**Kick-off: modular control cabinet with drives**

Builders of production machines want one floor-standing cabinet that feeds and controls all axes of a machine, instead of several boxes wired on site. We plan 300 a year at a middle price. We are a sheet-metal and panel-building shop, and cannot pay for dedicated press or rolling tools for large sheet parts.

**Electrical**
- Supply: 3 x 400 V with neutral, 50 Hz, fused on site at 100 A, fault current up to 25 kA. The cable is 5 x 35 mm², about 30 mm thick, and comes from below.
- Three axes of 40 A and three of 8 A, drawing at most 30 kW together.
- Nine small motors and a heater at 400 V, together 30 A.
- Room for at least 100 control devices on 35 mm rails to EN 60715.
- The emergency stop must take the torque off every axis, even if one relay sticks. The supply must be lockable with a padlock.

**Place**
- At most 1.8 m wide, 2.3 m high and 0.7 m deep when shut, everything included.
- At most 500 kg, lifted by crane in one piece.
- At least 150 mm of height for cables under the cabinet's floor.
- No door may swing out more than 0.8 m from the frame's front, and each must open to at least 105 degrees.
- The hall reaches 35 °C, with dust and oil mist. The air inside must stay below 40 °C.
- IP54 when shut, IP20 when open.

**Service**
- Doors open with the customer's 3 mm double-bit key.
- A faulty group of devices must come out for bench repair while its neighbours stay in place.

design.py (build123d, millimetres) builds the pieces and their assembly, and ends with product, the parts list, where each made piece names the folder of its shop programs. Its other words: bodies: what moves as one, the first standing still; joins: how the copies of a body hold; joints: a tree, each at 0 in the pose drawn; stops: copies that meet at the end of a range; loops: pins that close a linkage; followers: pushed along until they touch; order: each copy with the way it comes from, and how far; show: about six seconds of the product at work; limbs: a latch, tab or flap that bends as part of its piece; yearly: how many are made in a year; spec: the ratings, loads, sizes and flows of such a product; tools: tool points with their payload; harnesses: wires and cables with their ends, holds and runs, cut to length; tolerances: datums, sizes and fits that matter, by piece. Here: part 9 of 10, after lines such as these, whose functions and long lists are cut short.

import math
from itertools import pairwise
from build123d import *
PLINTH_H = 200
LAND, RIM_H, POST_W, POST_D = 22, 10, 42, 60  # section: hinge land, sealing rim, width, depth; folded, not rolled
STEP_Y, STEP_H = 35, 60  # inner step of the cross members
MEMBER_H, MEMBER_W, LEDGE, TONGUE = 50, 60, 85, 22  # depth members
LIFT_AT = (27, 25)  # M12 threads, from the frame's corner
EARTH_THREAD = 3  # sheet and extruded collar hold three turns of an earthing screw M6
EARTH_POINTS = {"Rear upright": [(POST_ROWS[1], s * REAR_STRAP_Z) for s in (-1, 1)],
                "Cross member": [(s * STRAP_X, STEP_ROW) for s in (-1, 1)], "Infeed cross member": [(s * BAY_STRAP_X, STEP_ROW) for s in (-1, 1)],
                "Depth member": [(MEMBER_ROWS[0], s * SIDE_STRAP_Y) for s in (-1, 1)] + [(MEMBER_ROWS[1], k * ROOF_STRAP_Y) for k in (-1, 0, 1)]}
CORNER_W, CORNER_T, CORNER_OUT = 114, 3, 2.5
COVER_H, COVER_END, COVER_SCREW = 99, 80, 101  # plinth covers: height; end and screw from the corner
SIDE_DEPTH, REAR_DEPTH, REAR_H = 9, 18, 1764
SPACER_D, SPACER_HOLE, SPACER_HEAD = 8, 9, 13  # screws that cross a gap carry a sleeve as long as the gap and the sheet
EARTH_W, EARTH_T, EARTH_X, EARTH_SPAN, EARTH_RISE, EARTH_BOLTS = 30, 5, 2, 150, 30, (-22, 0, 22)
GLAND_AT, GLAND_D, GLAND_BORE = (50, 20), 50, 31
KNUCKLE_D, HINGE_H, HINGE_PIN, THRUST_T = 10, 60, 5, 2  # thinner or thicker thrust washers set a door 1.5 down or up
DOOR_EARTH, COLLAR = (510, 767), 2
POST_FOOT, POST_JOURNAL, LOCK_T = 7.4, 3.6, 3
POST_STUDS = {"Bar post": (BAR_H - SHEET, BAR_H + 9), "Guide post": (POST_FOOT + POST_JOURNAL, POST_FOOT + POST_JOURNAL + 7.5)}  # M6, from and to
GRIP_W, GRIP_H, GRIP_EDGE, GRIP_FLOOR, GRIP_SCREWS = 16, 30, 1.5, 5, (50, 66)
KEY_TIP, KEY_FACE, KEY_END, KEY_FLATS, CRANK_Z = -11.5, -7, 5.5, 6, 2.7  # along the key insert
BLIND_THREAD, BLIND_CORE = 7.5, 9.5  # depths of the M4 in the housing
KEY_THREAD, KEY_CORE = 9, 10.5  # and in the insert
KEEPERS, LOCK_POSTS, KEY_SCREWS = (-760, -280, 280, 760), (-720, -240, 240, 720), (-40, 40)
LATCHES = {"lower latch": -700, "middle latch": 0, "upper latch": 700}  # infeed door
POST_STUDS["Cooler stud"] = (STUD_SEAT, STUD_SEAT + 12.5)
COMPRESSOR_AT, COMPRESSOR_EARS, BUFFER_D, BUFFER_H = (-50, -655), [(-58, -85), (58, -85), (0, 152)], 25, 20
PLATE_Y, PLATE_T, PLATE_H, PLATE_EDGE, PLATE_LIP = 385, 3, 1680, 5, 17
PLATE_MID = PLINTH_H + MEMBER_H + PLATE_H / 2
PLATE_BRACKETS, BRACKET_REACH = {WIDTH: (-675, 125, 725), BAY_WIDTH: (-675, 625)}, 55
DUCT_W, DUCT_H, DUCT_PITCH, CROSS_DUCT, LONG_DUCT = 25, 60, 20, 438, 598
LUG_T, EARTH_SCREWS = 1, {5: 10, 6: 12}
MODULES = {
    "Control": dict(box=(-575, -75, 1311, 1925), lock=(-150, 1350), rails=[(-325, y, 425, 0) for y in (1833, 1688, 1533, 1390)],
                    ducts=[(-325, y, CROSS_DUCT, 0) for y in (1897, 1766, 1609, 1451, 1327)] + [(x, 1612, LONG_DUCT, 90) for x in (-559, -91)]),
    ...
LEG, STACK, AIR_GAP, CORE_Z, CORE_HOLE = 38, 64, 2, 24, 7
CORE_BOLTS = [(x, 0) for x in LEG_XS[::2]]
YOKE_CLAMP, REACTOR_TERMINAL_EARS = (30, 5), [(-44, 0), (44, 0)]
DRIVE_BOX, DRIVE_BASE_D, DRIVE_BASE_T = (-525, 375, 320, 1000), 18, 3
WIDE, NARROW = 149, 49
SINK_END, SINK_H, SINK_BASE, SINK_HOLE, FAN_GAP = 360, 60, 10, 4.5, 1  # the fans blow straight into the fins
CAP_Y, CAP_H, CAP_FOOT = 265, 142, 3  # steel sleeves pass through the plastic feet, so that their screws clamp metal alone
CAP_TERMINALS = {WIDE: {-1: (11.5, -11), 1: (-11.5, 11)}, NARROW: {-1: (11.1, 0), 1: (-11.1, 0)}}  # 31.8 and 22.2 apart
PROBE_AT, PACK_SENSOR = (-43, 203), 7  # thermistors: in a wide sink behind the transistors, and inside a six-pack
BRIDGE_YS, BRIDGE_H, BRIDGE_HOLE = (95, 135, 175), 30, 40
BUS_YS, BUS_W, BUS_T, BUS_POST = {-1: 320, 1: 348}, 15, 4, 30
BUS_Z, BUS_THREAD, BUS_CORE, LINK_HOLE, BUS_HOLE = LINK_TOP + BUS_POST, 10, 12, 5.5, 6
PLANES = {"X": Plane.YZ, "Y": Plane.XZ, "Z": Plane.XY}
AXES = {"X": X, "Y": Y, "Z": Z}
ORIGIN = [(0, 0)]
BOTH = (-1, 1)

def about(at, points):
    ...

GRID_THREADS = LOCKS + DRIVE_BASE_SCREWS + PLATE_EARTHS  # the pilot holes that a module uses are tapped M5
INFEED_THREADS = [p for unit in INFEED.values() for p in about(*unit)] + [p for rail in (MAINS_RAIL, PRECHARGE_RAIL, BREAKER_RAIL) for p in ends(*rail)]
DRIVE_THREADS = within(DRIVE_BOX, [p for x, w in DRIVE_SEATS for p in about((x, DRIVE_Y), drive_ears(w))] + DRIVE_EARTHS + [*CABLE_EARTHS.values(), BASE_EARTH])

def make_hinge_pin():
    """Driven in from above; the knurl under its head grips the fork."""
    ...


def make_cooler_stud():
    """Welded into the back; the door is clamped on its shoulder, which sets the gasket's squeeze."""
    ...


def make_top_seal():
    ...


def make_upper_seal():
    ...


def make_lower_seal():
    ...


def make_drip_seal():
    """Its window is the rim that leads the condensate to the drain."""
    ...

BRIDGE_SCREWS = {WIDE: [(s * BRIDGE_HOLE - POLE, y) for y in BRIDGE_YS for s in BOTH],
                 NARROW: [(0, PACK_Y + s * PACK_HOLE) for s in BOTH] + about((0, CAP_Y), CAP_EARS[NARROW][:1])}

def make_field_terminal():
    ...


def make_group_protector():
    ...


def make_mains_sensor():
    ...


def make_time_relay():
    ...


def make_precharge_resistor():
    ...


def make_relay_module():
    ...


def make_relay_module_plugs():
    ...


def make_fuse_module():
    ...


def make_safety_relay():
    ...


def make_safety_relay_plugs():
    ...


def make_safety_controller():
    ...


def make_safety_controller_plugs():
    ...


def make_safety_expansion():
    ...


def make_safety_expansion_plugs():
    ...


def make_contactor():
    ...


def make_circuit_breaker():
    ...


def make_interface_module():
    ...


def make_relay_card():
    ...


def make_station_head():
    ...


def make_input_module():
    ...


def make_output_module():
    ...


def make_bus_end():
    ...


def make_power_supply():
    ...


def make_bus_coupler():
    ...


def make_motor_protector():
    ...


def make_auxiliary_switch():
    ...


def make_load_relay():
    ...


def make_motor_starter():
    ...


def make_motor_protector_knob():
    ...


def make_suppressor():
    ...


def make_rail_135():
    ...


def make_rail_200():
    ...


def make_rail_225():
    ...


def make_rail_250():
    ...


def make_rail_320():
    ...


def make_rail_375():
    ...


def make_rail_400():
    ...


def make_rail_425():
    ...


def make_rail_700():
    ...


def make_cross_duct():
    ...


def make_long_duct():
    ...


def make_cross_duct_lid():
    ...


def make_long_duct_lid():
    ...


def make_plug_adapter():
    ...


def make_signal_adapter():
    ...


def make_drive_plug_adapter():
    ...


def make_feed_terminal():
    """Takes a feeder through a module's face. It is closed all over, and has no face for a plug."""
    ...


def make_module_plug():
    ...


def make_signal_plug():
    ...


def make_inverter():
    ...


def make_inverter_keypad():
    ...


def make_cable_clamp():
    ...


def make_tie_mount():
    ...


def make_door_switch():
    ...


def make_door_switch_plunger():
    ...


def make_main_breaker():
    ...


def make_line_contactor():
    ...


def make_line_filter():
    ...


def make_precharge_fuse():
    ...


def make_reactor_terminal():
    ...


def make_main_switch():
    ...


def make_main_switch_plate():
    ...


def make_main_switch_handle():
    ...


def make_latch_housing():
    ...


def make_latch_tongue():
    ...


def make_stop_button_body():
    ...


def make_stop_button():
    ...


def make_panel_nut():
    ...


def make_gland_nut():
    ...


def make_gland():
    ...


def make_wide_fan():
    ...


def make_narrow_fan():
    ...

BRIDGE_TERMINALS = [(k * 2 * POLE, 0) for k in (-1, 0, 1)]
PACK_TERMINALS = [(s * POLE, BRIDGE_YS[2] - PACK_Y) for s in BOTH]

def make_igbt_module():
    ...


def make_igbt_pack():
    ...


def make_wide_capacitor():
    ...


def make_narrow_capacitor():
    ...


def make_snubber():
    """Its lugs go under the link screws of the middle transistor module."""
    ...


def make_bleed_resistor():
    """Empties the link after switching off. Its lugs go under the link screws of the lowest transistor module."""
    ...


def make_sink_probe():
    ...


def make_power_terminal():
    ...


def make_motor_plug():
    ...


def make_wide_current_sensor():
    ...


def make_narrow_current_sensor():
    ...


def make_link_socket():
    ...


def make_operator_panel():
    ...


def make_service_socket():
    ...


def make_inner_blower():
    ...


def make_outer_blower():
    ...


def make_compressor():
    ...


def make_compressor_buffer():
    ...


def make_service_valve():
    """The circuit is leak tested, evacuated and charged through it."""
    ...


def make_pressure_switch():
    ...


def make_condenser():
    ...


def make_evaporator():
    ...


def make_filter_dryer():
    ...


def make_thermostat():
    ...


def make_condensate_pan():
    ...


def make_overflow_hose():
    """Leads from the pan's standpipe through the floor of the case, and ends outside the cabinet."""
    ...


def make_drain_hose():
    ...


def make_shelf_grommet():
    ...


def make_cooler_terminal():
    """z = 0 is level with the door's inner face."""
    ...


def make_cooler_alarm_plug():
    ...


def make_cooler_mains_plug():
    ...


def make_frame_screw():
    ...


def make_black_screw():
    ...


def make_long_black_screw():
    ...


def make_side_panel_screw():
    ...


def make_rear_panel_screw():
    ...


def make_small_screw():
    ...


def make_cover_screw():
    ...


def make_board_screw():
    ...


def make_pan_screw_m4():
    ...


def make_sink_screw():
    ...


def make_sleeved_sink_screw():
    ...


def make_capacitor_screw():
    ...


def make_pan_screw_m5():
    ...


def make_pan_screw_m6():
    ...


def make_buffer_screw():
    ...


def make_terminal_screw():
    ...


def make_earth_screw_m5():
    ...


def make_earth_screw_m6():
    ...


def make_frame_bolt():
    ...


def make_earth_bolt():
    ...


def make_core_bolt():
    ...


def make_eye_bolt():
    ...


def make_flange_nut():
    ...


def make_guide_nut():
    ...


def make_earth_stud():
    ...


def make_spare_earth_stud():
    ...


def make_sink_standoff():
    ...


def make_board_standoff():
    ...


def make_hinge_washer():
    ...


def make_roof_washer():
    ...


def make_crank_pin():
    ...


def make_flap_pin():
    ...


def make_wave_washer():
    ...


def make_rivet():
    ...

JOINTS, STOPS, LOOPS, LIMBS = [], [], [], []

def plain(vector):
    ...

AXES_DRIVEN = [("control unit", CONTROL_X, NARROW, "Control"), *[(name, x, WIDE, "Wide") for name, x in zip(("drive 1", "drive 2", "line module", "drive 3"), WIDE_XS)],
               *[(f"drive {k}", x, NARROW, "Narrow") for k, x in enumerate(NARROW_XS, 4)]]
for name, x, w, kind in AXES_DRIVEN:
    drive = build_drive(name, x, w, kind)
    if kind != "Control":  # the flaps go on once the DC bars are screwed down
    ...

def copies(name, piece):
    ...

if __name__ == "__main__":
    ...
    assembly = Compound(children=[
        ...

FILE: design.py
        *copies("Mains sensor", make_mains_sensor()),  # Mains sensor
        *copies("Time relay", make_time_relay()),  # Time relay
        *copies("Precharge resistor", make_precharge_resistor()),  # Precharge resistor
        *copies("Relay module", make_relay_module()),  # Relay module
        *copies("Relay module plugs", make_relay_module_plugs()),  # Relay module plugs
        *copies("Fuse module", make_fuse_module()),  # Fuse module
        *copies("Safety relay", make_safety_relay()),  # Safety relay
        *copies("Safety relay plugs", make_safety_relay_plugs()),  # Safety relay plugs
        *copies("Safety controller", make_safety_controller()),  # Safety controller
        *copies("Safety controller plugs", make_safety_controller_plugs()),  # Safety controller plugs
        *copies("Safety expansion", make_safety_expansion()),  # Safety expansion
        *copies("Safety expansion plugs", make_safety_expansion_plugs()),  # Safety expansion plugs
        *copies("Contactor", make_contactor()),  # Contactor
        *copies("Suppressor", make_suppressor()),  # Suppressor
        *copies("Circuit breaker", make_circuit_breaker()),  # Circuit breaker
        *copies("Interface module", make_interface_module()),  # Interface module
        *copies("Relay card", make_relay_card()),  # Relay card
        *copies("Station head", make_station_head()),  # Station head
        *copies("Input module", make_input_module()),  # Input module
        *copies("Output module", make_output_module()),  # Output module
        *copies("Bus end", make_bus_end()),  # Bus end
        *copies("Power supply", make_power_supply()),  # Power supply
        *copies("Bus coupler", make_bus_coupler()),  # Bus coupler
        *copies("Motor protector", make_motor_protector()),  # Motor protector
        *copies("Motor protector knob", make_motor_protector_knob()),  # Motor protector knob
        *copies("Auxiliary switch", make_auxiliary_switch()),  # Auxiliary switch
        *copies("Load relay", make_load_relay()),  # Load relay
        *copies("Motor starter", make_motor_starter()),  # Motor starter
        *copies("Group protector", make_group_protector()),  # Group protector
        *copies("Field terminal", make_field_terminal()),  # Field terminal
        *copies("Rail 135", make_rail_135()),  # Rail 135
        *copies("Rail 200", make_rail_200()),  # Rail 200
        *copies("Rail 225", make_rail_225()),  # Rail 225
        *copies("Rail 250", make_rail_250()),  # Rail 250
        *copies("Rail 320", make_rail_320()),  # Rail 320
        *copies("Rail 375", make_rail_375()),  # Rail 375
        *copies("Rail 400", make_rail_400()),  # Rail 400
        *copies("Rail 425", make_rail_425()),  # Rail 425
        *copies("Rail 700", make_rail_700()),  # Rail 700
        *copies("Cross duct", make_cross_duct()),  # Cross duct
        *copies("Long duct", make_long_duct()),  # Long duct
        *copies("Cross duct lid", make_cross_duct_lid()),  # Cross duct lid
        *copies("Long duct lid", make_long_duct_lid()),  # Long duct lid
        *copies("Plug adapter", make_plug_adapter()),  # Plug adapter
        *copies("Module plug", make_module_plug()),  # Module plug
        *copies("Signal adapter", make_signal_adapter()),  # Signal adapter
        *copies("Signal plug", make_signal_plug()),  # Signal plug
        *copies("Drive plug adapter", make_drive_plug_adapter()),  # Drive plug adapter
        *copies("Feed terminal", make_feed_terminal()),  # Feed terminal
        *copies("Inverter", make_inverter()),  # Inverter
        *copies("Inverter keypad", make_inverter_keypad()),  # Inverter keypad
        *copies("Tie mount", make_tie_mount()),  # Tie mount
        *copies("Cable clamp", make_cable_clamp()),  # Cable clamp
        *copies("Door switch", make_door_switch()),  # Door switch
        *copies("Door switch plunger", make_door_switch_plunger()),  # Door switch plunger
        *copies("Main breaker", make_main_breaker()),  # Main breaker
        *copies("Line contactor", make_line_contactor()),  # Line contactor
        *copies("Line filter", make_line_filter()),  # Line filter
        *copies("Precharge fuse", make_precharge_fuse()),  # Precharge fuse
        *copies("Reactor terminal", make_reactor_terminal()),  # Reactor terminal
        *copies("Main switch", make_main_switch()),  # Main switch
        *copies("Main switch plate", make_main_switch_plate()),  # Main switch plate
        *copies("Main switch handle", make_main_switch_handle()),  # Main switch handle
        *copies("Latch housing", make_latch_housing()),  # Latch housing
        *copies("Latch tongue", make_latch_tongue()),  # Latch tongue
        *copies("Stop button body", make_stop_button_body()),  # Stop button body
        *copies("Stop button", make_stop_button()),  # Stop button
        *copies("Panel nut", make_panel_nut()),  # Panel nut
        *copies("Gland", make_gland()),  # Gland
        *copies("Gland nut", make_gland_nut()),  # Gland nut
        *copies("Wide fan", make_wide_fan()),  # Wide fan
        *copies("Narrow fan", make_narrow_fan()),  # Narrow fan
        *copies("IGBT module", make_igbt_module()),  # IGBT module
        *copies("IGBT pack", make_igbt_pack()),  # IGBT pack
        *copies("Wide capacitor", make_wide_capacitor()),  # Wide capacitor
        *copies("Narrow capacitor", make_narrow_capacitor()),  # Narrow capacitor
        *copies("Snubber", make_snubber()),  # Snubber
        *copies("Bleed resistor", make_bleed_resistor()),  # Bleed resistor
        *copies("Sink probe", make_sink_probe()),  # Sink probe
        *copies("Power terminal", make_power_terminal()),  # Power terminal
        *copies("Motor plug", make_motor_plug()),  # Motor plug
        *copies("Wide current sensor", make_wide_current_sensor()),  # Wide current sensor
        *copies("Narrow current sensor", make_narrow_current_sensor()),  # Narrow current sensor
        *copies("Link socket", make_link_socket()),  # Link socket
        *copies("Operator panel", make_operator_panel()),  # Operator panel
        *copies("Service socket", make_service_socket()),  # Service socket
        *copies("Inner blower", make_inner_blower()),  # Inner blower
        *copies("Outer blower", make_outer_blower()),  # Outer blower
        *copies("Compressor", make_compressor()),  # Compressor
        *copies("Compressor buffer", make_compressor_buffer()),  # Compressor buffer
        *copies("Service valve", make_service_valve()),  # Service valve
        *copies("Pressure switch", make_pressure_switch()),  # Pressure switch
        *copies("Condenser", make_condenser()),  # Condenser
        *copies("Evaporator", make_evaporator()),  # Evaporator
        *copies("Filter dryer", make_filter_dryer()),  # Filter dryer
        *copies("Thermostat", make_thermostat()),  # Thermostat
        *copies("Condensate pan", make_condensate_pan()),  # Condensate pan
        *copies("Drain hose", make_drain_hose()),  # Drain hose
        *copies("Shelf grommet", make_shelf_grommet()),  # Shelf grommet
        *copies("Overflow hose", make_overflow_hose()),  # Overflow hose
        *copies("Cooler terminal", make_cooler_terminal()),  # Cooler terminal
        *copies("Cooler mains plug", make_cooler_mains_plug()),  # Cooler mains plug
        *copies("Cooler alarm plug", make_cooler_alarm_plug()),  # Cooler alarm plug
        *copies("Frame screw", make_frame_screw()),  # Frame screw
        *copies("Black screw", make_black_screw()),  # Black screw
        *copies("Long black screw", make_long_black_screw()),  # Long black screw
        *copies("Side panel screw", make_side_panel_screw()),  # Side panel screw
        *copies("Rear panel screw", make_rear_panel_screw()),  # Rear panel screw
        *copies("Terminal screw", make_terminal_screw()),  # Terminal screw
        *copies("Small screw", make_small_screw()),  # Small screw
        *copies("Cover screw", make_cover_screw()),  # Cover screw
        *copies("Board screw", make_board_screw()),  # Board screw
        *copies("Pan screw M4", make_pan_screw_m4()),  # Pan screw M4
        *copies("Sink screw", make_sink_screw()),  # Sink screw
        *copies("Sleeved sink screw", make_sleeved_sink_screw()),  # Sleeved sink screw
        *copies("Capacitor screw", make_capacitor_screw()),  # Capacitor screw
        *copies("Pan screw M5", make_pan_screw_m5()),  # Pan screw M5
        *copies("Pan screw M6", make_pan_screw_m6()),  # Pan screw M6
        *copies("Buffer screw", make_buffer_screw()),  # Buffer screw
        *copies("Earth screw M5", make_earth_screw_m5()),  # Earth screw M5
        *copies("Earth screw M6", make_earth_screw_m6()),  # Earth screw M6
        *copies("Frame bolt", make_frame_bolt()),  # Frame bolt
        *copies("Earth bolt", make_earth_bolt()),  # Earth bolt
        *copies("Core bolt", make_core_bolt()),  # Core bolt
        *copies("Eye bolt", make_eye_bolt()),  # Eye bolt
        *copies("Flange nut", make_flange_nut()),  # Flange nut
        *copies("Guide nut", make_guide_nut()),  # Guide nut
        *copies("Earth stud", make_earth_stud()),  # Earth stud
        *copies("Spare earth stud", make_spare_earth_stud()),  # Spare earth stud
        *copies("Hinge washer", make_hinge_washer()),  # Hinge washer
        *copies("Roof washer", make_roof_washer()),  # Roof washer
        *copies("Cooler stud", make_cooler_stud()),  # Cooler stud
        *copies("Top seal", make_top_seal()),  # Top seal
        *copies("Upper seal", make_upper_seal()),  # Upper seal
        *copies("Lower seal", make_lower_seal()),  # Lower seal
        *copies("Drip seal", make_drip_seal()),  # Drip seal
        *copies("Sink standoff", make_sink_standoff()),  # Sink standoff
        *copies("Board standoff", make_board_standoff()),  # Board standoff
        *copies("Hinge pin", make_hinge_pin()),  # Hinge pin
        *copies("Crank pin", make_crank_pin()),  # Crank pin
        *copies("Flap pin", make_flap_pin()),  # Flap pin
        *copies("Wave washer", make_wave_washer()),  # Wave washer
        *copies("Rivet", make_rivet()),  # Rivet
    ])


# ================================================================ product
BLUE, PALE, SLATE, ZINC, TIN = "#0b4a9c paint", "#d9d9dc paint", "#4a4b5a paint", "zinc steel", "tin"
WHITE, GREY, BLACK, GREEN, NAVY, AQUA = "#e8e6e6 plastic", "#b2b0b8 plastic", "black plastic", "#2c9162 plastic", "#17275e plastic", "#a4d4e8 plastic"


def made(material, finish, *names, **words):
    return {name: {"folder": name.lower().replace(" ", "_"), "material": material, "finish": finish, **words} for name in names}


def bought(what, finish, grams, material="PA6-GF30 V0", **words):
    return {"bought": what, "finish": finish, "grams": grams, "material": material, **words}


def unit_of(what, *parts):
    """A bought unit in several pieces, each a name, a finish and its grams."""
    return {name: bought(what, *rest) for name, *rest in parts}


def threads(male, d, pitch, points, start, end, axis="Z"):
    return [{"male": male, "d": d, "pitch": pitch, **{key: plain(PLANES[axis].from_local_coords(point) + AXES[axis] * at) for key, at in (("from", start), ("to", end))}}
            for point in points]


PIECES = {
    **made("steel DC01", PALE, "Front upright"),
    **made("steel DC01", PALE, "Rear upright", threads=threads(False, 6, 1, EARTH_POINTS["Rear upright"], POST_W, POST_W - EARTH_THREAD, "X")),
    **made("steel DC01", PALE, "Cross member", threads=threads(False, 6, 1, EARTH_POINTS["Cross member"], STEP_Y, STEP_Y + EARTH_THREAD, "Y")),
    **made("steel DC01", PALE, "Infeed cross member", threads=threads(False, 6, 1, EARTH_POINTS["Infeed cross member"], STEP_Y, STEP_Y + EARTH_THREAD, "Y")),
    **made("steel DC01", PALE, "Depth member", threads=threads(False, 6, 1, EARTH_POINTS["Depth member"], MEMBER_H, MEMBER_H - EARTH_THREAD)),
    **made("mild steel S235", PALE, "Left corner block", threads=threads(False, 12, 1.75, [LIFT_AT], 0, LAND)),
    **made("mild steel S235", PALE, "Right corner block", threads=threads(False, 12, 1.75, [(-LIFT_AT[0], LIFT_AT[1])], 0, LAND)),
    **made("cast steel", PALE, "Hinge fork"),
    **made("cast steel", BLUE, "Hinge knuckle"),
    **made("cold-heading steel C10C", ZINC, "Hinge pin"),
    **made("steel DC01", "black paint", "Plinth corner",
           threads=[thread for axis in "XY" for thread in threads(False, 5, 0.8, [(COVER_SCREW, s * PLINTH_H / 4) for s in BOTH], 0, CORNER_T, axis)]),
    **made("steel DC01", BLUE, "Plinth cover", "Infeed plinth cover", "Side plinth cover", "Roof", "Infeed roof", "Left side panel", "Right side panel",
           "Rear panel", "Infeed rear panel", "Left door", "Right door", "Infeed door", "Inlet plate", "Inlet ring", "Cooler hood"),
    **made("galvanised steel DX51D", ZINC, "Floor plate", "Gland plate", "Baying plate", "Tie rail", "Comb rail", "Lock bar",
           "Clamp rail", "Long door bar", "Short door bar", *[name + " base" for name in MODULES], "Cooler back", "Cooler partition", "Drip shelf", "Outlet grille",
           "Wide chassis", "Narrow chassis", "Control chassis", "Side cover", "Wide top deck", "Narrow top deck", "Wide bottom deck", "Narrow bottom deck", "Shield plate"),
    **made("galvanised steel DX51D", ZINC, "Drive base", threads=threads(False, 6, 1, DRIVE_THREADS, DRIVE_BASE_D, DRIVE_BASE_D - DRIVE_BASE_T)),
    **made("galvanised steel DX51D", ZINC, "Grid plate", threads=threads(False, 5, 0.8, about((0, -PLATE_MID), GRID_THREADS), 0, -PLATE_T)),
    **made("galvanised steel DX51D", ZINC, "Infeed plate", threads=threads(False, 5, 0.8, about((0, -PLATE_MID), INFEED_THREADS), 0, -PLATE_T)),
    **made("galvanised steel DX51D", ZINC, "Plate bracket", threads=threads(False, 6, 1, [(BRACKET_REACH, 0)], 0, PLATE_T, "Y")),
    **made("foam", "black rubber", "Side gasket", "Baying gasket", "Rear gasket", "Infeed rear gasket", "Roof gasket", "Infeed roof gasket", "Left door gasket",
           "Right door gasket", "Infeed door gasket", "Cooler gasket", "Cable entry foam", "Top seal", "Upper seal", "Lower seal", "Drip seal"),
    **made("mild steel S235", ZINC, "Lifting bracket", "Toggle link", "Rod coupler", "Push rod", "Lock crank", "Roller bracket"),
    **made("stainless steel 304", "stainless steel", "Keeper"),
    **made("stainless steel 304", "stainless steel", "Guide post", threads=threads(True, 6, 1, ORIGIN, *POST_STUDS["Guide post"])),
    **made("stainless steel 304", "stainless steel", "Cooler stud", threads=threads(True, 6, 1, ORIGIN, *POST_STUDS["Cooler stud"])),
    **made("mild steel S235", BLUE, "Bar post", threads=threads(True, 6, 1, ORIGIN, *POST_STUDS["Bar post"])),
    **made("mild steel S235", BLUE, "Stop pin"),
    **made("alloy steel 42CrMo4", ZINC, "Toggle lever", threads=threads(False, 4, 0.7, [(0, y) for y in GRIP_SCREWS], LOCK_T, 0)),
    **made("cold-heading steel C10C", ZINC, "Link pin", "Roller axle", set=True),
    **made("free-cutting steel 11SMnPb30", ZINC, "Key insert", threads=threads(False, 4, 0.7, ORIGIN, KEY_END, KEY_END - KEY_THREAD)),
    **made("aluminium 6061-T6", "aluminium", "Rod guide"),
    **made("aluminium 6061-T6", "black anodised aluminium", "Lock housing", threads=threads(False, 4, 0.7, [(0, y) for y in KEY_SCREWS], 0, -BLIND_THREAD)),
    **made("PA6", BLACK, "Centre block"),
    **made("acetal (POM)", BLACK, "Lever grip"),
    **made("acetal (POM)", WHITE, "Roller"),
    **made("copper", "copper", "Hot gas pipe", "Liquid pipe", "Capillary", "Suction pipe"),
    **made("copper ETP", TIN, "DC bar", "Plus link bar", "Minus link bar", "Short plus link bar", "Short minus link bar"),
    **made("copper ETP", TIN, "Bus post", threads=threads(False, 5, 0.8, ORIGIN, BUS_POST, BUS_POST - BUS_THREAD)),
    **made("copper ETP", "copper", "Earth bar", threads=threads(False, 8, 1.25, [(EARTH_X, y) for y in EARTH_BOLTS], EARTH_RISE, EARTH_RISE - EARTH_T)),
    **made("steel DC01", SLATE, "Wide front", "Narrow front", "Control front"),
    **made("PC-ABS V0", AQUA, "Wide flap", "Narrow flap"),
    **made("PBT-GF30 V0", "dark grey plastic", "Bus carrier"),
    **made("PC V0", "dark grey plastic", "Bus end cover"),
    **{name: piece for size, w in (("Wide", WIDE), ("Narrow", NARROW)) for name, piece in made(
        "aluminium 6063-T6", "aluminium", size + " heat sink",
        threads=threads(False, 5, 0.8, BRIDGE_SCREWS[w], SINK_H, SINK_H - SINK_BASE) + threads(False, 4, 0.7, [PROBE_AT] * (w == WIDE), SINK_H, SINK_H - SINK_BASE)).items()},
    **made("FR4", "green", "Drive board", "Control board"),
    **made("steel DC01", BLUE, "Filter pocket"),
    **made("foam", "dark grey rubber", "Filter mat"),
    **made("steel DC01", "black paint", "Inlet guard"),
    **made("electrical steel M400-50A", "steel", "Reactor core", "Reactor yoke"),
    **made("G10 laminate", "#b9c48a plastic", "Gap strip"),
    **made("insulation winding", "#e6dcc0 plastic", "Coil former"),
    **made("copper winding", "copper", "Reactor coil"),
    **made("galvanised steel DX51D", ZINC, "Reactor foot", threads=threads(False, 6, 1, CORE_BOLTS, CORE_Z, CORE_Z - PLATE_T)),
    **made("mild steel S235", ZINC, "Yoke clamp", threads=threads(False, 4, 0.7, REACTOR_TERMINAL_EARS, YOKE_CLAMP[1], 0)),
    **made("steel DC01", PALE, "Rear cross member"),
    **made("galvanised steel DX51D", ZINC, "Switch rail"),
    **made("PC V0", "dark grey plastic", "Board insulator"),
    **made("foam", "black rubber", "Centre seal"),

    "End stop": bought("end stop for 35 mm rail", GREY, 8),
    "Partition plate": bought("partition plate for 35 mm rail", "#e07a3c plastic", 6),
    "Earth terminal": bought("earth rail terminal 3 x 4 mm2", "#b5b82c plastic", 60),
    "Terminal block": bought("rail terminal block 5 x 2.5 mm2 24 A", NAVY, 60),
    "Fuse terminal": bought("fuse rail terminal 3 x 4 mm2 500 V 6.3 A", BLACK, 50),
    "Mains earth terminal": bought("earth rail terminal 2 x 35 mm2", "#b5b82c plastic", 150),
    "Feeder breaker": bought("circuit breaker 3-pole C10 400 V 25 kA", WHITE, 350),
    "Motor breaker": bought("circuit breaker 3-pole C16 400 V 25 kA", WHITE, 350),
    "Cooler breaker": bought("circuit breaker 2-pole C6 400 V 25 kA", WHITE, 235),
    "Comb bar": bought("insulated comb busbar 3-phase 16 mm2 80 A, 13 pins at 18, with end caps", GREY, 130, "PC-ABS V0"),
    "Mains sensor": bought("three-phase voltage sensing module 400 V with serial port, 5 V 1 W, for 35 mm rail", GREY, 140),
    "Time relay": bought("on-delay time relay 24 V 1 W, 0.1 to 10 s", WHITE, 70),
    "Precharge resistor": bought("precharge resistor module 3 x 22 ohm, self-protecting PTC, 500 J, for 35 mm rail", GREY, 220),
    "Mains terminal": bought("rail terminal block 4 x 35 mm2 125 A", GREY, 230),
    **unit_of("relay module 24 V 6 A 0.5 W, 2 changeover", ("Relay module", WHITE, 90), ("Relay module plugs", GREEN, 16)),
    "Fuse module": bought("electronic fuse 24 V, 4 channels adjustable to 6 A, 1 W", WHITE, 130),
    **unit_of("safety relay 24 V 2 W, force-guided 1 NO 1 NC", ("Safety relay", WHITE, 170), ("Safety relay plugs", GREEN, 16)),
    **unit_of("safety PLC 24 V 8 W, 20 in 6 out", ("Safety controller", "#f5b95a plastic", 520), ("Safety controller plugs", NAVY, 90)),
    **unit_of("safety PLC output module 24 V 2.5 W", ("Safety expansion", "#f5b95a plastic", 160), ("Safety expansion plugs", NAVY, 16)),
    "Contactor": bought("contactor 3-pole 9 A, coil 24 V DC 4 W", "#d9d5d4 plastic", 290),
    "Suppressor": bought("plug-on RC suppressor 400 V", BLACK, 20),
    "Circuit breaker": bought("circuit breaker 2-pole C4 400 V", WHITE, 234),
    "Interface module": bought("signal interface module 28-pole for 35 mm rail", GREEN, 140),
    "Relay card": bought("relay card 24 V 6 A 0.5 W for 35 mm rail", GREEN, 70),
    "Station head": bought("fieldbus I/O head station 24 V 4 W, with separate load supply", "#a3a0ac plastic", 220),
    "Input module": bought("I/O input module 24 V 1 W, 8 in", "#a3a0ac plastic", 160),
    "Output module": bought("I/O output module 24 V 1 W, 8 out", "#dcdae0 plastic", 160),
    "Bus end": bought("I/O bus terminator", BLACK, 50),
    "Power supply": bought("rail power supply 400 V to 24 V 20 A 480 W, with adjustable current limit", "#25aee0 plastic", 900, "aluminium 5052-H32"),
    "Bus coupler": bought("fieldbus coupler 24 V 3 W", "#8f8aa0 plastic", 250),
    **unit_of("motor protection breaker 3-pole 400 V 6.3 A", ("Motor protector", "#cfd0d8 plastic", 330), ("Motor protector knob", BLACK, 4)),
    "Auxiliary switch": bought("signalling switch 1 NO 1 NC for 35 mm rail", "#cfd0d8 plastic", 90),
    "Load relay": bought("solid-state load relay 400 V 10 A 5 W", "#cfd0d8 plastic", 210),
    "Motor starter": bought("hybrid motor contactor 3-pole 400 V 9 A AC-53a, with relay contacts in series, input 24 V DC 1 W", GREEN, 220),
    "Group protector": bought("motor protection breaker 3-pole 400 V, 6.3 to 10 A set to 9 A, class 10, phase-failure sensitive, 50 kA", WHITE, 350),
    "Field terminal": bought("rail terminal block 7 x 1.5 mm2 17 A", NAVY, 60),
    **{f"Rail {length}": bought(f"top-hat rail 35 x 7.5 EN 60715, {length} long", ZINC, round(0.33 * length), "galvanised steel DX51D") for length in (135, 200, 225, 250, 320, 375, 400, 425, 700)},
    **{name + " duct": bought(f"slotted wiring duct 25 x 60, {length} long", GREY, round(0.22 * length), "PVC") for name, length in (("Cross", CROSS_DUCT), ("Long", LONG_DUCT))},
    **{name + " duct lid": bought(f"wiring duct lid 25, {length} long", GREY, round(0.06 * length), "PVC") for name, length in (("Cross", CROSS_DUCT), ("Long", LONG_DUCT))},
    "Plug adapter": bought("snap-in plug adapter 13-pole 5.08, 20 A, clamps 4 mm2, finger-safe when unplugged", NAVY, 70),
    "Feed terminal": bought("snap-in covered feed-through terminal 4 x 4 mm2, 500 V 32 A", GREY, 55),
    "Module plug": bought("plug 13-pole 5.08, 20 A, 4 mm2, coded, finger-safe when unplugged", BLACK, 21),
    "Signal adapter": bought("snap-in plug adapter 10-pole 5.08, 12 A", NAVY, 60),
    "Signal plug": bought("plug 10-pole 5.08, 12 A, coded", BLACK, 16),
    "Drive plug adapter": bought("snap-in plug adapter 10-pole 5.08, 12 A, for 3 mm plate", NAVY, 60),
    **unit_of("frequency inverter 400 V 1.5 kW with safe torque off and fieldbus option", ("Inverter", "#ee5560 plastic", 2100), ("Inverter keypad", "#77767f plastic", 40)),
    "Tie mount": bought("self-adhesive cable tie mount 19 x 19", WHITE, 0.8, "PA6"),
    "Cable clamp": bought("cable clamp 20 mm", BLACK, 14),
    **unit_of("door position switch 24 V, 2 NO, sprung plunger", ("Door switch", "dark grey plastic", 45), ("Door switch plunger", "#b8452e plastic", 3)),
    "Main breaker": bought("moulded-case breaker 3-pole 63 A 25 kA, with twin supply terminals", "dark grey plastic", 900, "BMC"),
    "Line contactor": bought("contactor 3-pole 65 A with tap-off terminals, coil 24 V DC 4 W", GREY, 1300),
    "Line filter": bought("line filter 3-phase 400 V 74 A, 26 W loss", "aluminium", 6500, "aluminium 5052-H32"),
    "Precharge fuse": bought("finger-safe fuse holder 3-pole 690 V, clamps 16 mm2, with fuses 10x38 gG 10 A 100 kA", WHITE, 190),
    "Reactor terminal": bought("finger-safe transformer terminal 3 x 25 mm2 101 A", GREY, 130),
    **unit_of("main switch 4-pole 400 V 100 A, with detents and padlockable panel handle", ("Main switch", GREY, 520), ("Main switch plate", "yellow plastic", 10), ("Main switch handle", "red plastic", 30)),
    "Latch housing": bought("quarter-turn latch, 3 mm double bit, with detents", "chrome", 40, "zinc", threads=threads(True, 22, 1.5, ORIGIN, 0, 22)),
    "Latch tongue": bought("quarter-turn latch, 3 mm double bit, with detents", ZINC, 40, "zinc"),
    "Stop button body": bought("emergency stop button 22 mm, twist release, 2 NC", "yellow plastic", 35, threads=threads(True, 22, 1.5, ORIGIN, 0, 16)),
    "Stop button": bought("emergency stop button 22 mm, twist release, 2 NC", "red plastic", 15),
    "Panel nut": bought("panel nut M22 x 1.5", ZINC, 9, "mild steel S235", threads=threads(False, 22, 1.5, ORIGIN, 0, 5)),
    "Gland": bought("nylon gland M50 x 1.5 for cables of 27 to 35", GREY, 75, "PA6", threads=threads(True, GLAND_D, 1.5, ORIGIN, 0, -11)),
    "Gland nut": bought("lock nut M50 x 1.5, nylon", GREY, 8, "PA6", threads=threads(False, GLAND_D, 1.5, ORIGIN, 0, 5)),
    "Wide fan": bought("axial fan 60 x 60 x 25, 24 V 8 W, 84 m3/h, 300 Pa", BLACK, 90, "PBT-GF30 V0"),
    "Narrow fan": bought("axial fan 40 x 40 x 20, 24 V 2 W, 15 m3/h", BLACK, 28, "PBT-GF30 V0"),
    "IGBT module": bought("IGBT module 34 mm, 1200 V 100 A", WHITE, 145, "PBT-GF30 V0", threads=threads(False, 5, 0.8, BRIDGE_TERMINALS, BRIDGE_H, BRIDGE_H - 11)),
    "IGBT pack": bought("IGBT six-pack module 1200 V 25 A", WHITE, 180, "PBT-GF30 V0", threads=threads(False, 5, 0.8, PACK_TERMINALS, BRIDGE_H, BRIDGE_H - 11)),
    **{name: bought(what + ", plastic case with two feet", GREY, grams, "PP", threads=threads(False, 5, 0.8, CAP_TERMINALS[w].values(), CAP_H, CAP_H - 11))
       for name, w, what, grams in (("Wide capacitor", WIDE, "film capacitor 420 uF 1100 V, 86 x 135", 880), ("Narrow capacitor", NARROW, "film capacitor 100 uF 1100 V, 44 x 135", 240))},
    "Snubber": bought("IGBT snubber film capacitor 2 uF 1200 V, lugs at 23", GREY, 65, "PP"),
    "Bleed resistor": bought("bleed resistor 150 kohm 1100 V 10 W, lugs at 23", WHITE, 15, "BMC"),
    "Sink probe": bought("screw-in NTC thermistor 10k, M4, insulated, with lead", "aluminium", 3, "aluminium 6061-T6", threads=threads(True, 4, 0.7, ORIGIN, -6, 0)),
    "Power terminal": bought("covered feed-through terminal 3 x 25 mm2 101 A", "#33343f plastic", 380),
    "Motor plug": bought("motor plug 3 x 6 mm2 30 A with socket", BLACK, 45),
    "Wide current sensor": bought("snap-in three-phase Hall current sensor 100 A, 5 V 0.3 W, with lead", NAVY, 70),
    "Narrow current sensor": bought("snap-in three-phase Hall current sensor 25 A, 5 V 0.3 W, with lead", NAVY, 20),
    "Link socket": bought("snap-in triple RJ45 socket", NAVY, 20),
    "Operator panel": bought("snap-in operator panel with display, 5 V 0.3 W", AQUA, 25),
    "Service socket": bought("snap-in service interface, D-sub 9 and 2 x RJ45", BLACK, 25),
    "Inner blower": bought("radial fan 190, 230 V 60 W, 550 m3/h, with inlet ring", BLACK, 1200),
    "Outer blower": bought("radial fan 190, 230 V 60 W, 550 m3/h", BLACK, 1200),
    "Compressor": bought("rotary compressor 230 V 600 W with accumulator and thermal cut-out, R513A", "black paint", 8500, "mild steel S235"),
    "Compressor buffer": bought("rubber-metal buffer 25 x 20, type B, M6", "black rubber", 25, "rubber EPDM",
                                threads=threads(False, 6, 1, ORIGIN, 0, 8) + threads(True, 6, 1, ORIGIN, BUFFER_H, BUFFER_H + 18)),
    "Service valve": bought("Schrader access valve 1/4 SAE with cap, on a copper stub 6", "brass", 25, "copper"),
    "Pressure switch": bought("cartridge high-pressure cut-out 26 bar, 230 V, with leads, on a copper stub 6", "brass", 35, "copper"),
    "Condenser": bought("finned condenser coil 2200 W, 220 x 300", "aluminium", 1900, "copper"),
    "Evaporator": bought("finned evaporator coil 1500 W, 296 x 196", "#55525a paint", 1900, "copper"),
    "Filter dryer": bought("copper filter dryer 19 x 88", "copper", 45, "copper"),
    "Thermostat": bought("cooler controller with thermostat, door input, alarm contact and run capacitor, 230 V 3 W", GREY, 300),
    "Condensate pan": bought("self-limiting condensate evaporator 230 V 60 W, with overflow spigot 10", BLACK, 220),
    "Drain hose": bought("PVC hose 8 x 1, 270 long", "clear", 8, "PVC", flexible=True),
    "Shelf grommet": bought("grommet for a hole of 16 in 1.5 sheet", "black rubber", 1, "rubber EPDM"),
    "Overflow hose": bought("EPDM hose 9.5 x 14, 110 long", "black rubber", 10, "rubber EPDM"),
    "Cooler terminal": bought("connection strip 230 V 10 A with two sockets", WHITE, 70),
    "Cooler mains plug": bought("plug 3-pole 230 V 10 A with cord grip", BLACK, 40),
    "Cooler alarm plug": bought("plug 4-pole 24 V", BLACK, 15),

    "Frame screw": {"bought": "TAPPING 5.5x16"},
    "Black screw": {"bought": "ISO7045 M5x10", "finish": "blackened steel"},
    "Long black screw": bought(f"collar screw M5 x 25, class 4.8, with captive spacer sleeve {SPACER_D} x {DRIVE_BASE_D}", "blackened steel", 10, "mild steel S235",
                               threads=threads(True, 5, 0.8, ORIGIN, -25, -DRIVE_BASE_D)),
    **{wall + " panel screw": bought(f"collar tapping screw ST5.5 x {shank} with captive spacer sleeve {SPACER_D} x {length}", ZINC, 8, "case-hardening steel 16MnCr5",
                                     threads=threads(True, 5.5, -1.8, ORIGIN, -length, -shank)) for wall, shank, length in (("Side", 22, SIDE_DEPTH), ("Rear", 16, REAR_DEPTH - RIM_H))},
    "Terminal screw": bought("pan screw M5 x 10 with captive conical spring washer, DIN 6900-5, class 8.8, zinc plated", ZINC, 3.5, "bolt steel 23MnB4", threads=threads(True, 5, 0.8, ORIGIN, -10, 0)),
    "Small screw": {"bought": "TAPPING 4.2x9.5"},
    "Cover screw": bought("countersunk tapping screw ST2.2 x 6.5, ISO 7050", ZINC, 0.2, "case-hardening steel 16MnCr5", threads=threads(True, 2.2, -0.8, ORIGIN, -1.1, -6.5)),
    "Board screw": {"bought": "ISO7045 M3x6"},
    "Pan screw M4": {"bought": "ISO7045 M4x8"},  # set with locking paste
    "Sink screw": {"bought": "ISO7045 M4x45"},
    **{name: bought(f"collar screw M{d} x {length}, class 8.8, with captive steel spacer sleeve {SPACER_D} x {CAP_FOOT}, zinc plated", ZINC, grams, "bolt steel 23MnB4",
                    threads=threads(True, d, pitch, ORIGIN, -length, -CAP_FOOT)) for name, d, pitch, length, grams in (("Sleeved sink screw", 4, 0.7, 45, 7), ("Capacitor screw", 5, 0.8, 10, 4.5))},
    "Pan screw M5": {"bought": "ISO7045 M5x10"},
    "Pan screw M6": {"bought": "ISO7045 M6x12"},
    "Buffer screw": {"bought": "ISO7045 M6x8"},  # set with locking paste
    **{f"Earth screw M{d}": bought(f"earthing screw M{d} x {length} with captive toothed lock washer, DIN 6900-4, class 4.8, zinc plated", ZINC, grams, "mild steel S235",
                                   threads=threads(True, d, pitch, ORIGIN, -length, 0)) for (d, length), pitch, grams in zip(EARTH_SCREWS.items(), (0.8, 1), (3.5, 6))},
    "Frame bolt": {"bought": "ISO4017 M12x25"},
    "Earth bolt": {"bought": "ISO4017 M8x12"},
    "Core bolt": {"bought": "ISO4762 M6x80"},
    "Eye bolt": bought("eye bolt DIN580 M12, 340 kg, steel C15E, zinc-plated", ZINC, 163, "forged steel C15E", threads=threads(True, 12, 1.75, ORIGIN, -20.5, 0)),
    "Flange nut": bought("serrated flange nut M6, class 8, zinc plated, DIN 6923", ZINC, 3.8, "steel, class 8", threads=threads(False, 6, 1, ORIGIN, 0, 6)),
    "Guide nut": bought("prevailing-torque flange nut M6 with smooth face, class 8, zinc plated, DIN 6927", ZINC, 3.8, "steel, class 8", threads=threads(False, 6, 1, ORIGIN, 0, 6)),
    "Earth stud": bought("earthing weld stud M6 x 12 with contact collar 16, steel 4.8", "steel", 6, "mild steel S235", threads=threads(True, 6, 1, ORIGIN, COLLAR, COLLAR + 12)),
    "Spare earth stud": bought("earthing weld stud with contact collar 16, steel 4.8, its thread under a paint cap", BLUE, 6, "mild steel S235"),
    "Sink standoff": {"bought": "STANDOFF M4x25"},
    "Board standoff": {"bought": "STANDOFF M3x6"},
    "Hinge washer": bought(f"nylon spacer washer 5.3 x 10 x {THRUST_T}", WHITE, 0.13, "PA6"),
    "Roof washer": {"bought": "ISO7089 M12"},
    "Crank pin": bought("grooved pin 5 x 10, half-length taper grooves, ISO 8745", ZINC, 1.5, "free-cutting steel 11SMnPb30"),
    "Flap pin": bought("coiled spring pin 3 x 18, light duty, ISO 8751, stainless", "stainless steel", 0.4, "stainless steel 304"),
    "Wave washer": {"bought": "DIN137 M8"},
    "Rivet": {"bought": "RIVET 4x3.5"},
}

FLAPS, CATCHES, QUARTER_TURNS = [name + " flap" for name, *_ in AXES_DRIVEN[1:]], [limb["name"] for limb in LIMBS], (*LATCHES, "main switch")

product = {
    "name": "Modular control cabinet with drives",
    "yearly": 300,
    "pieces": PIECES,
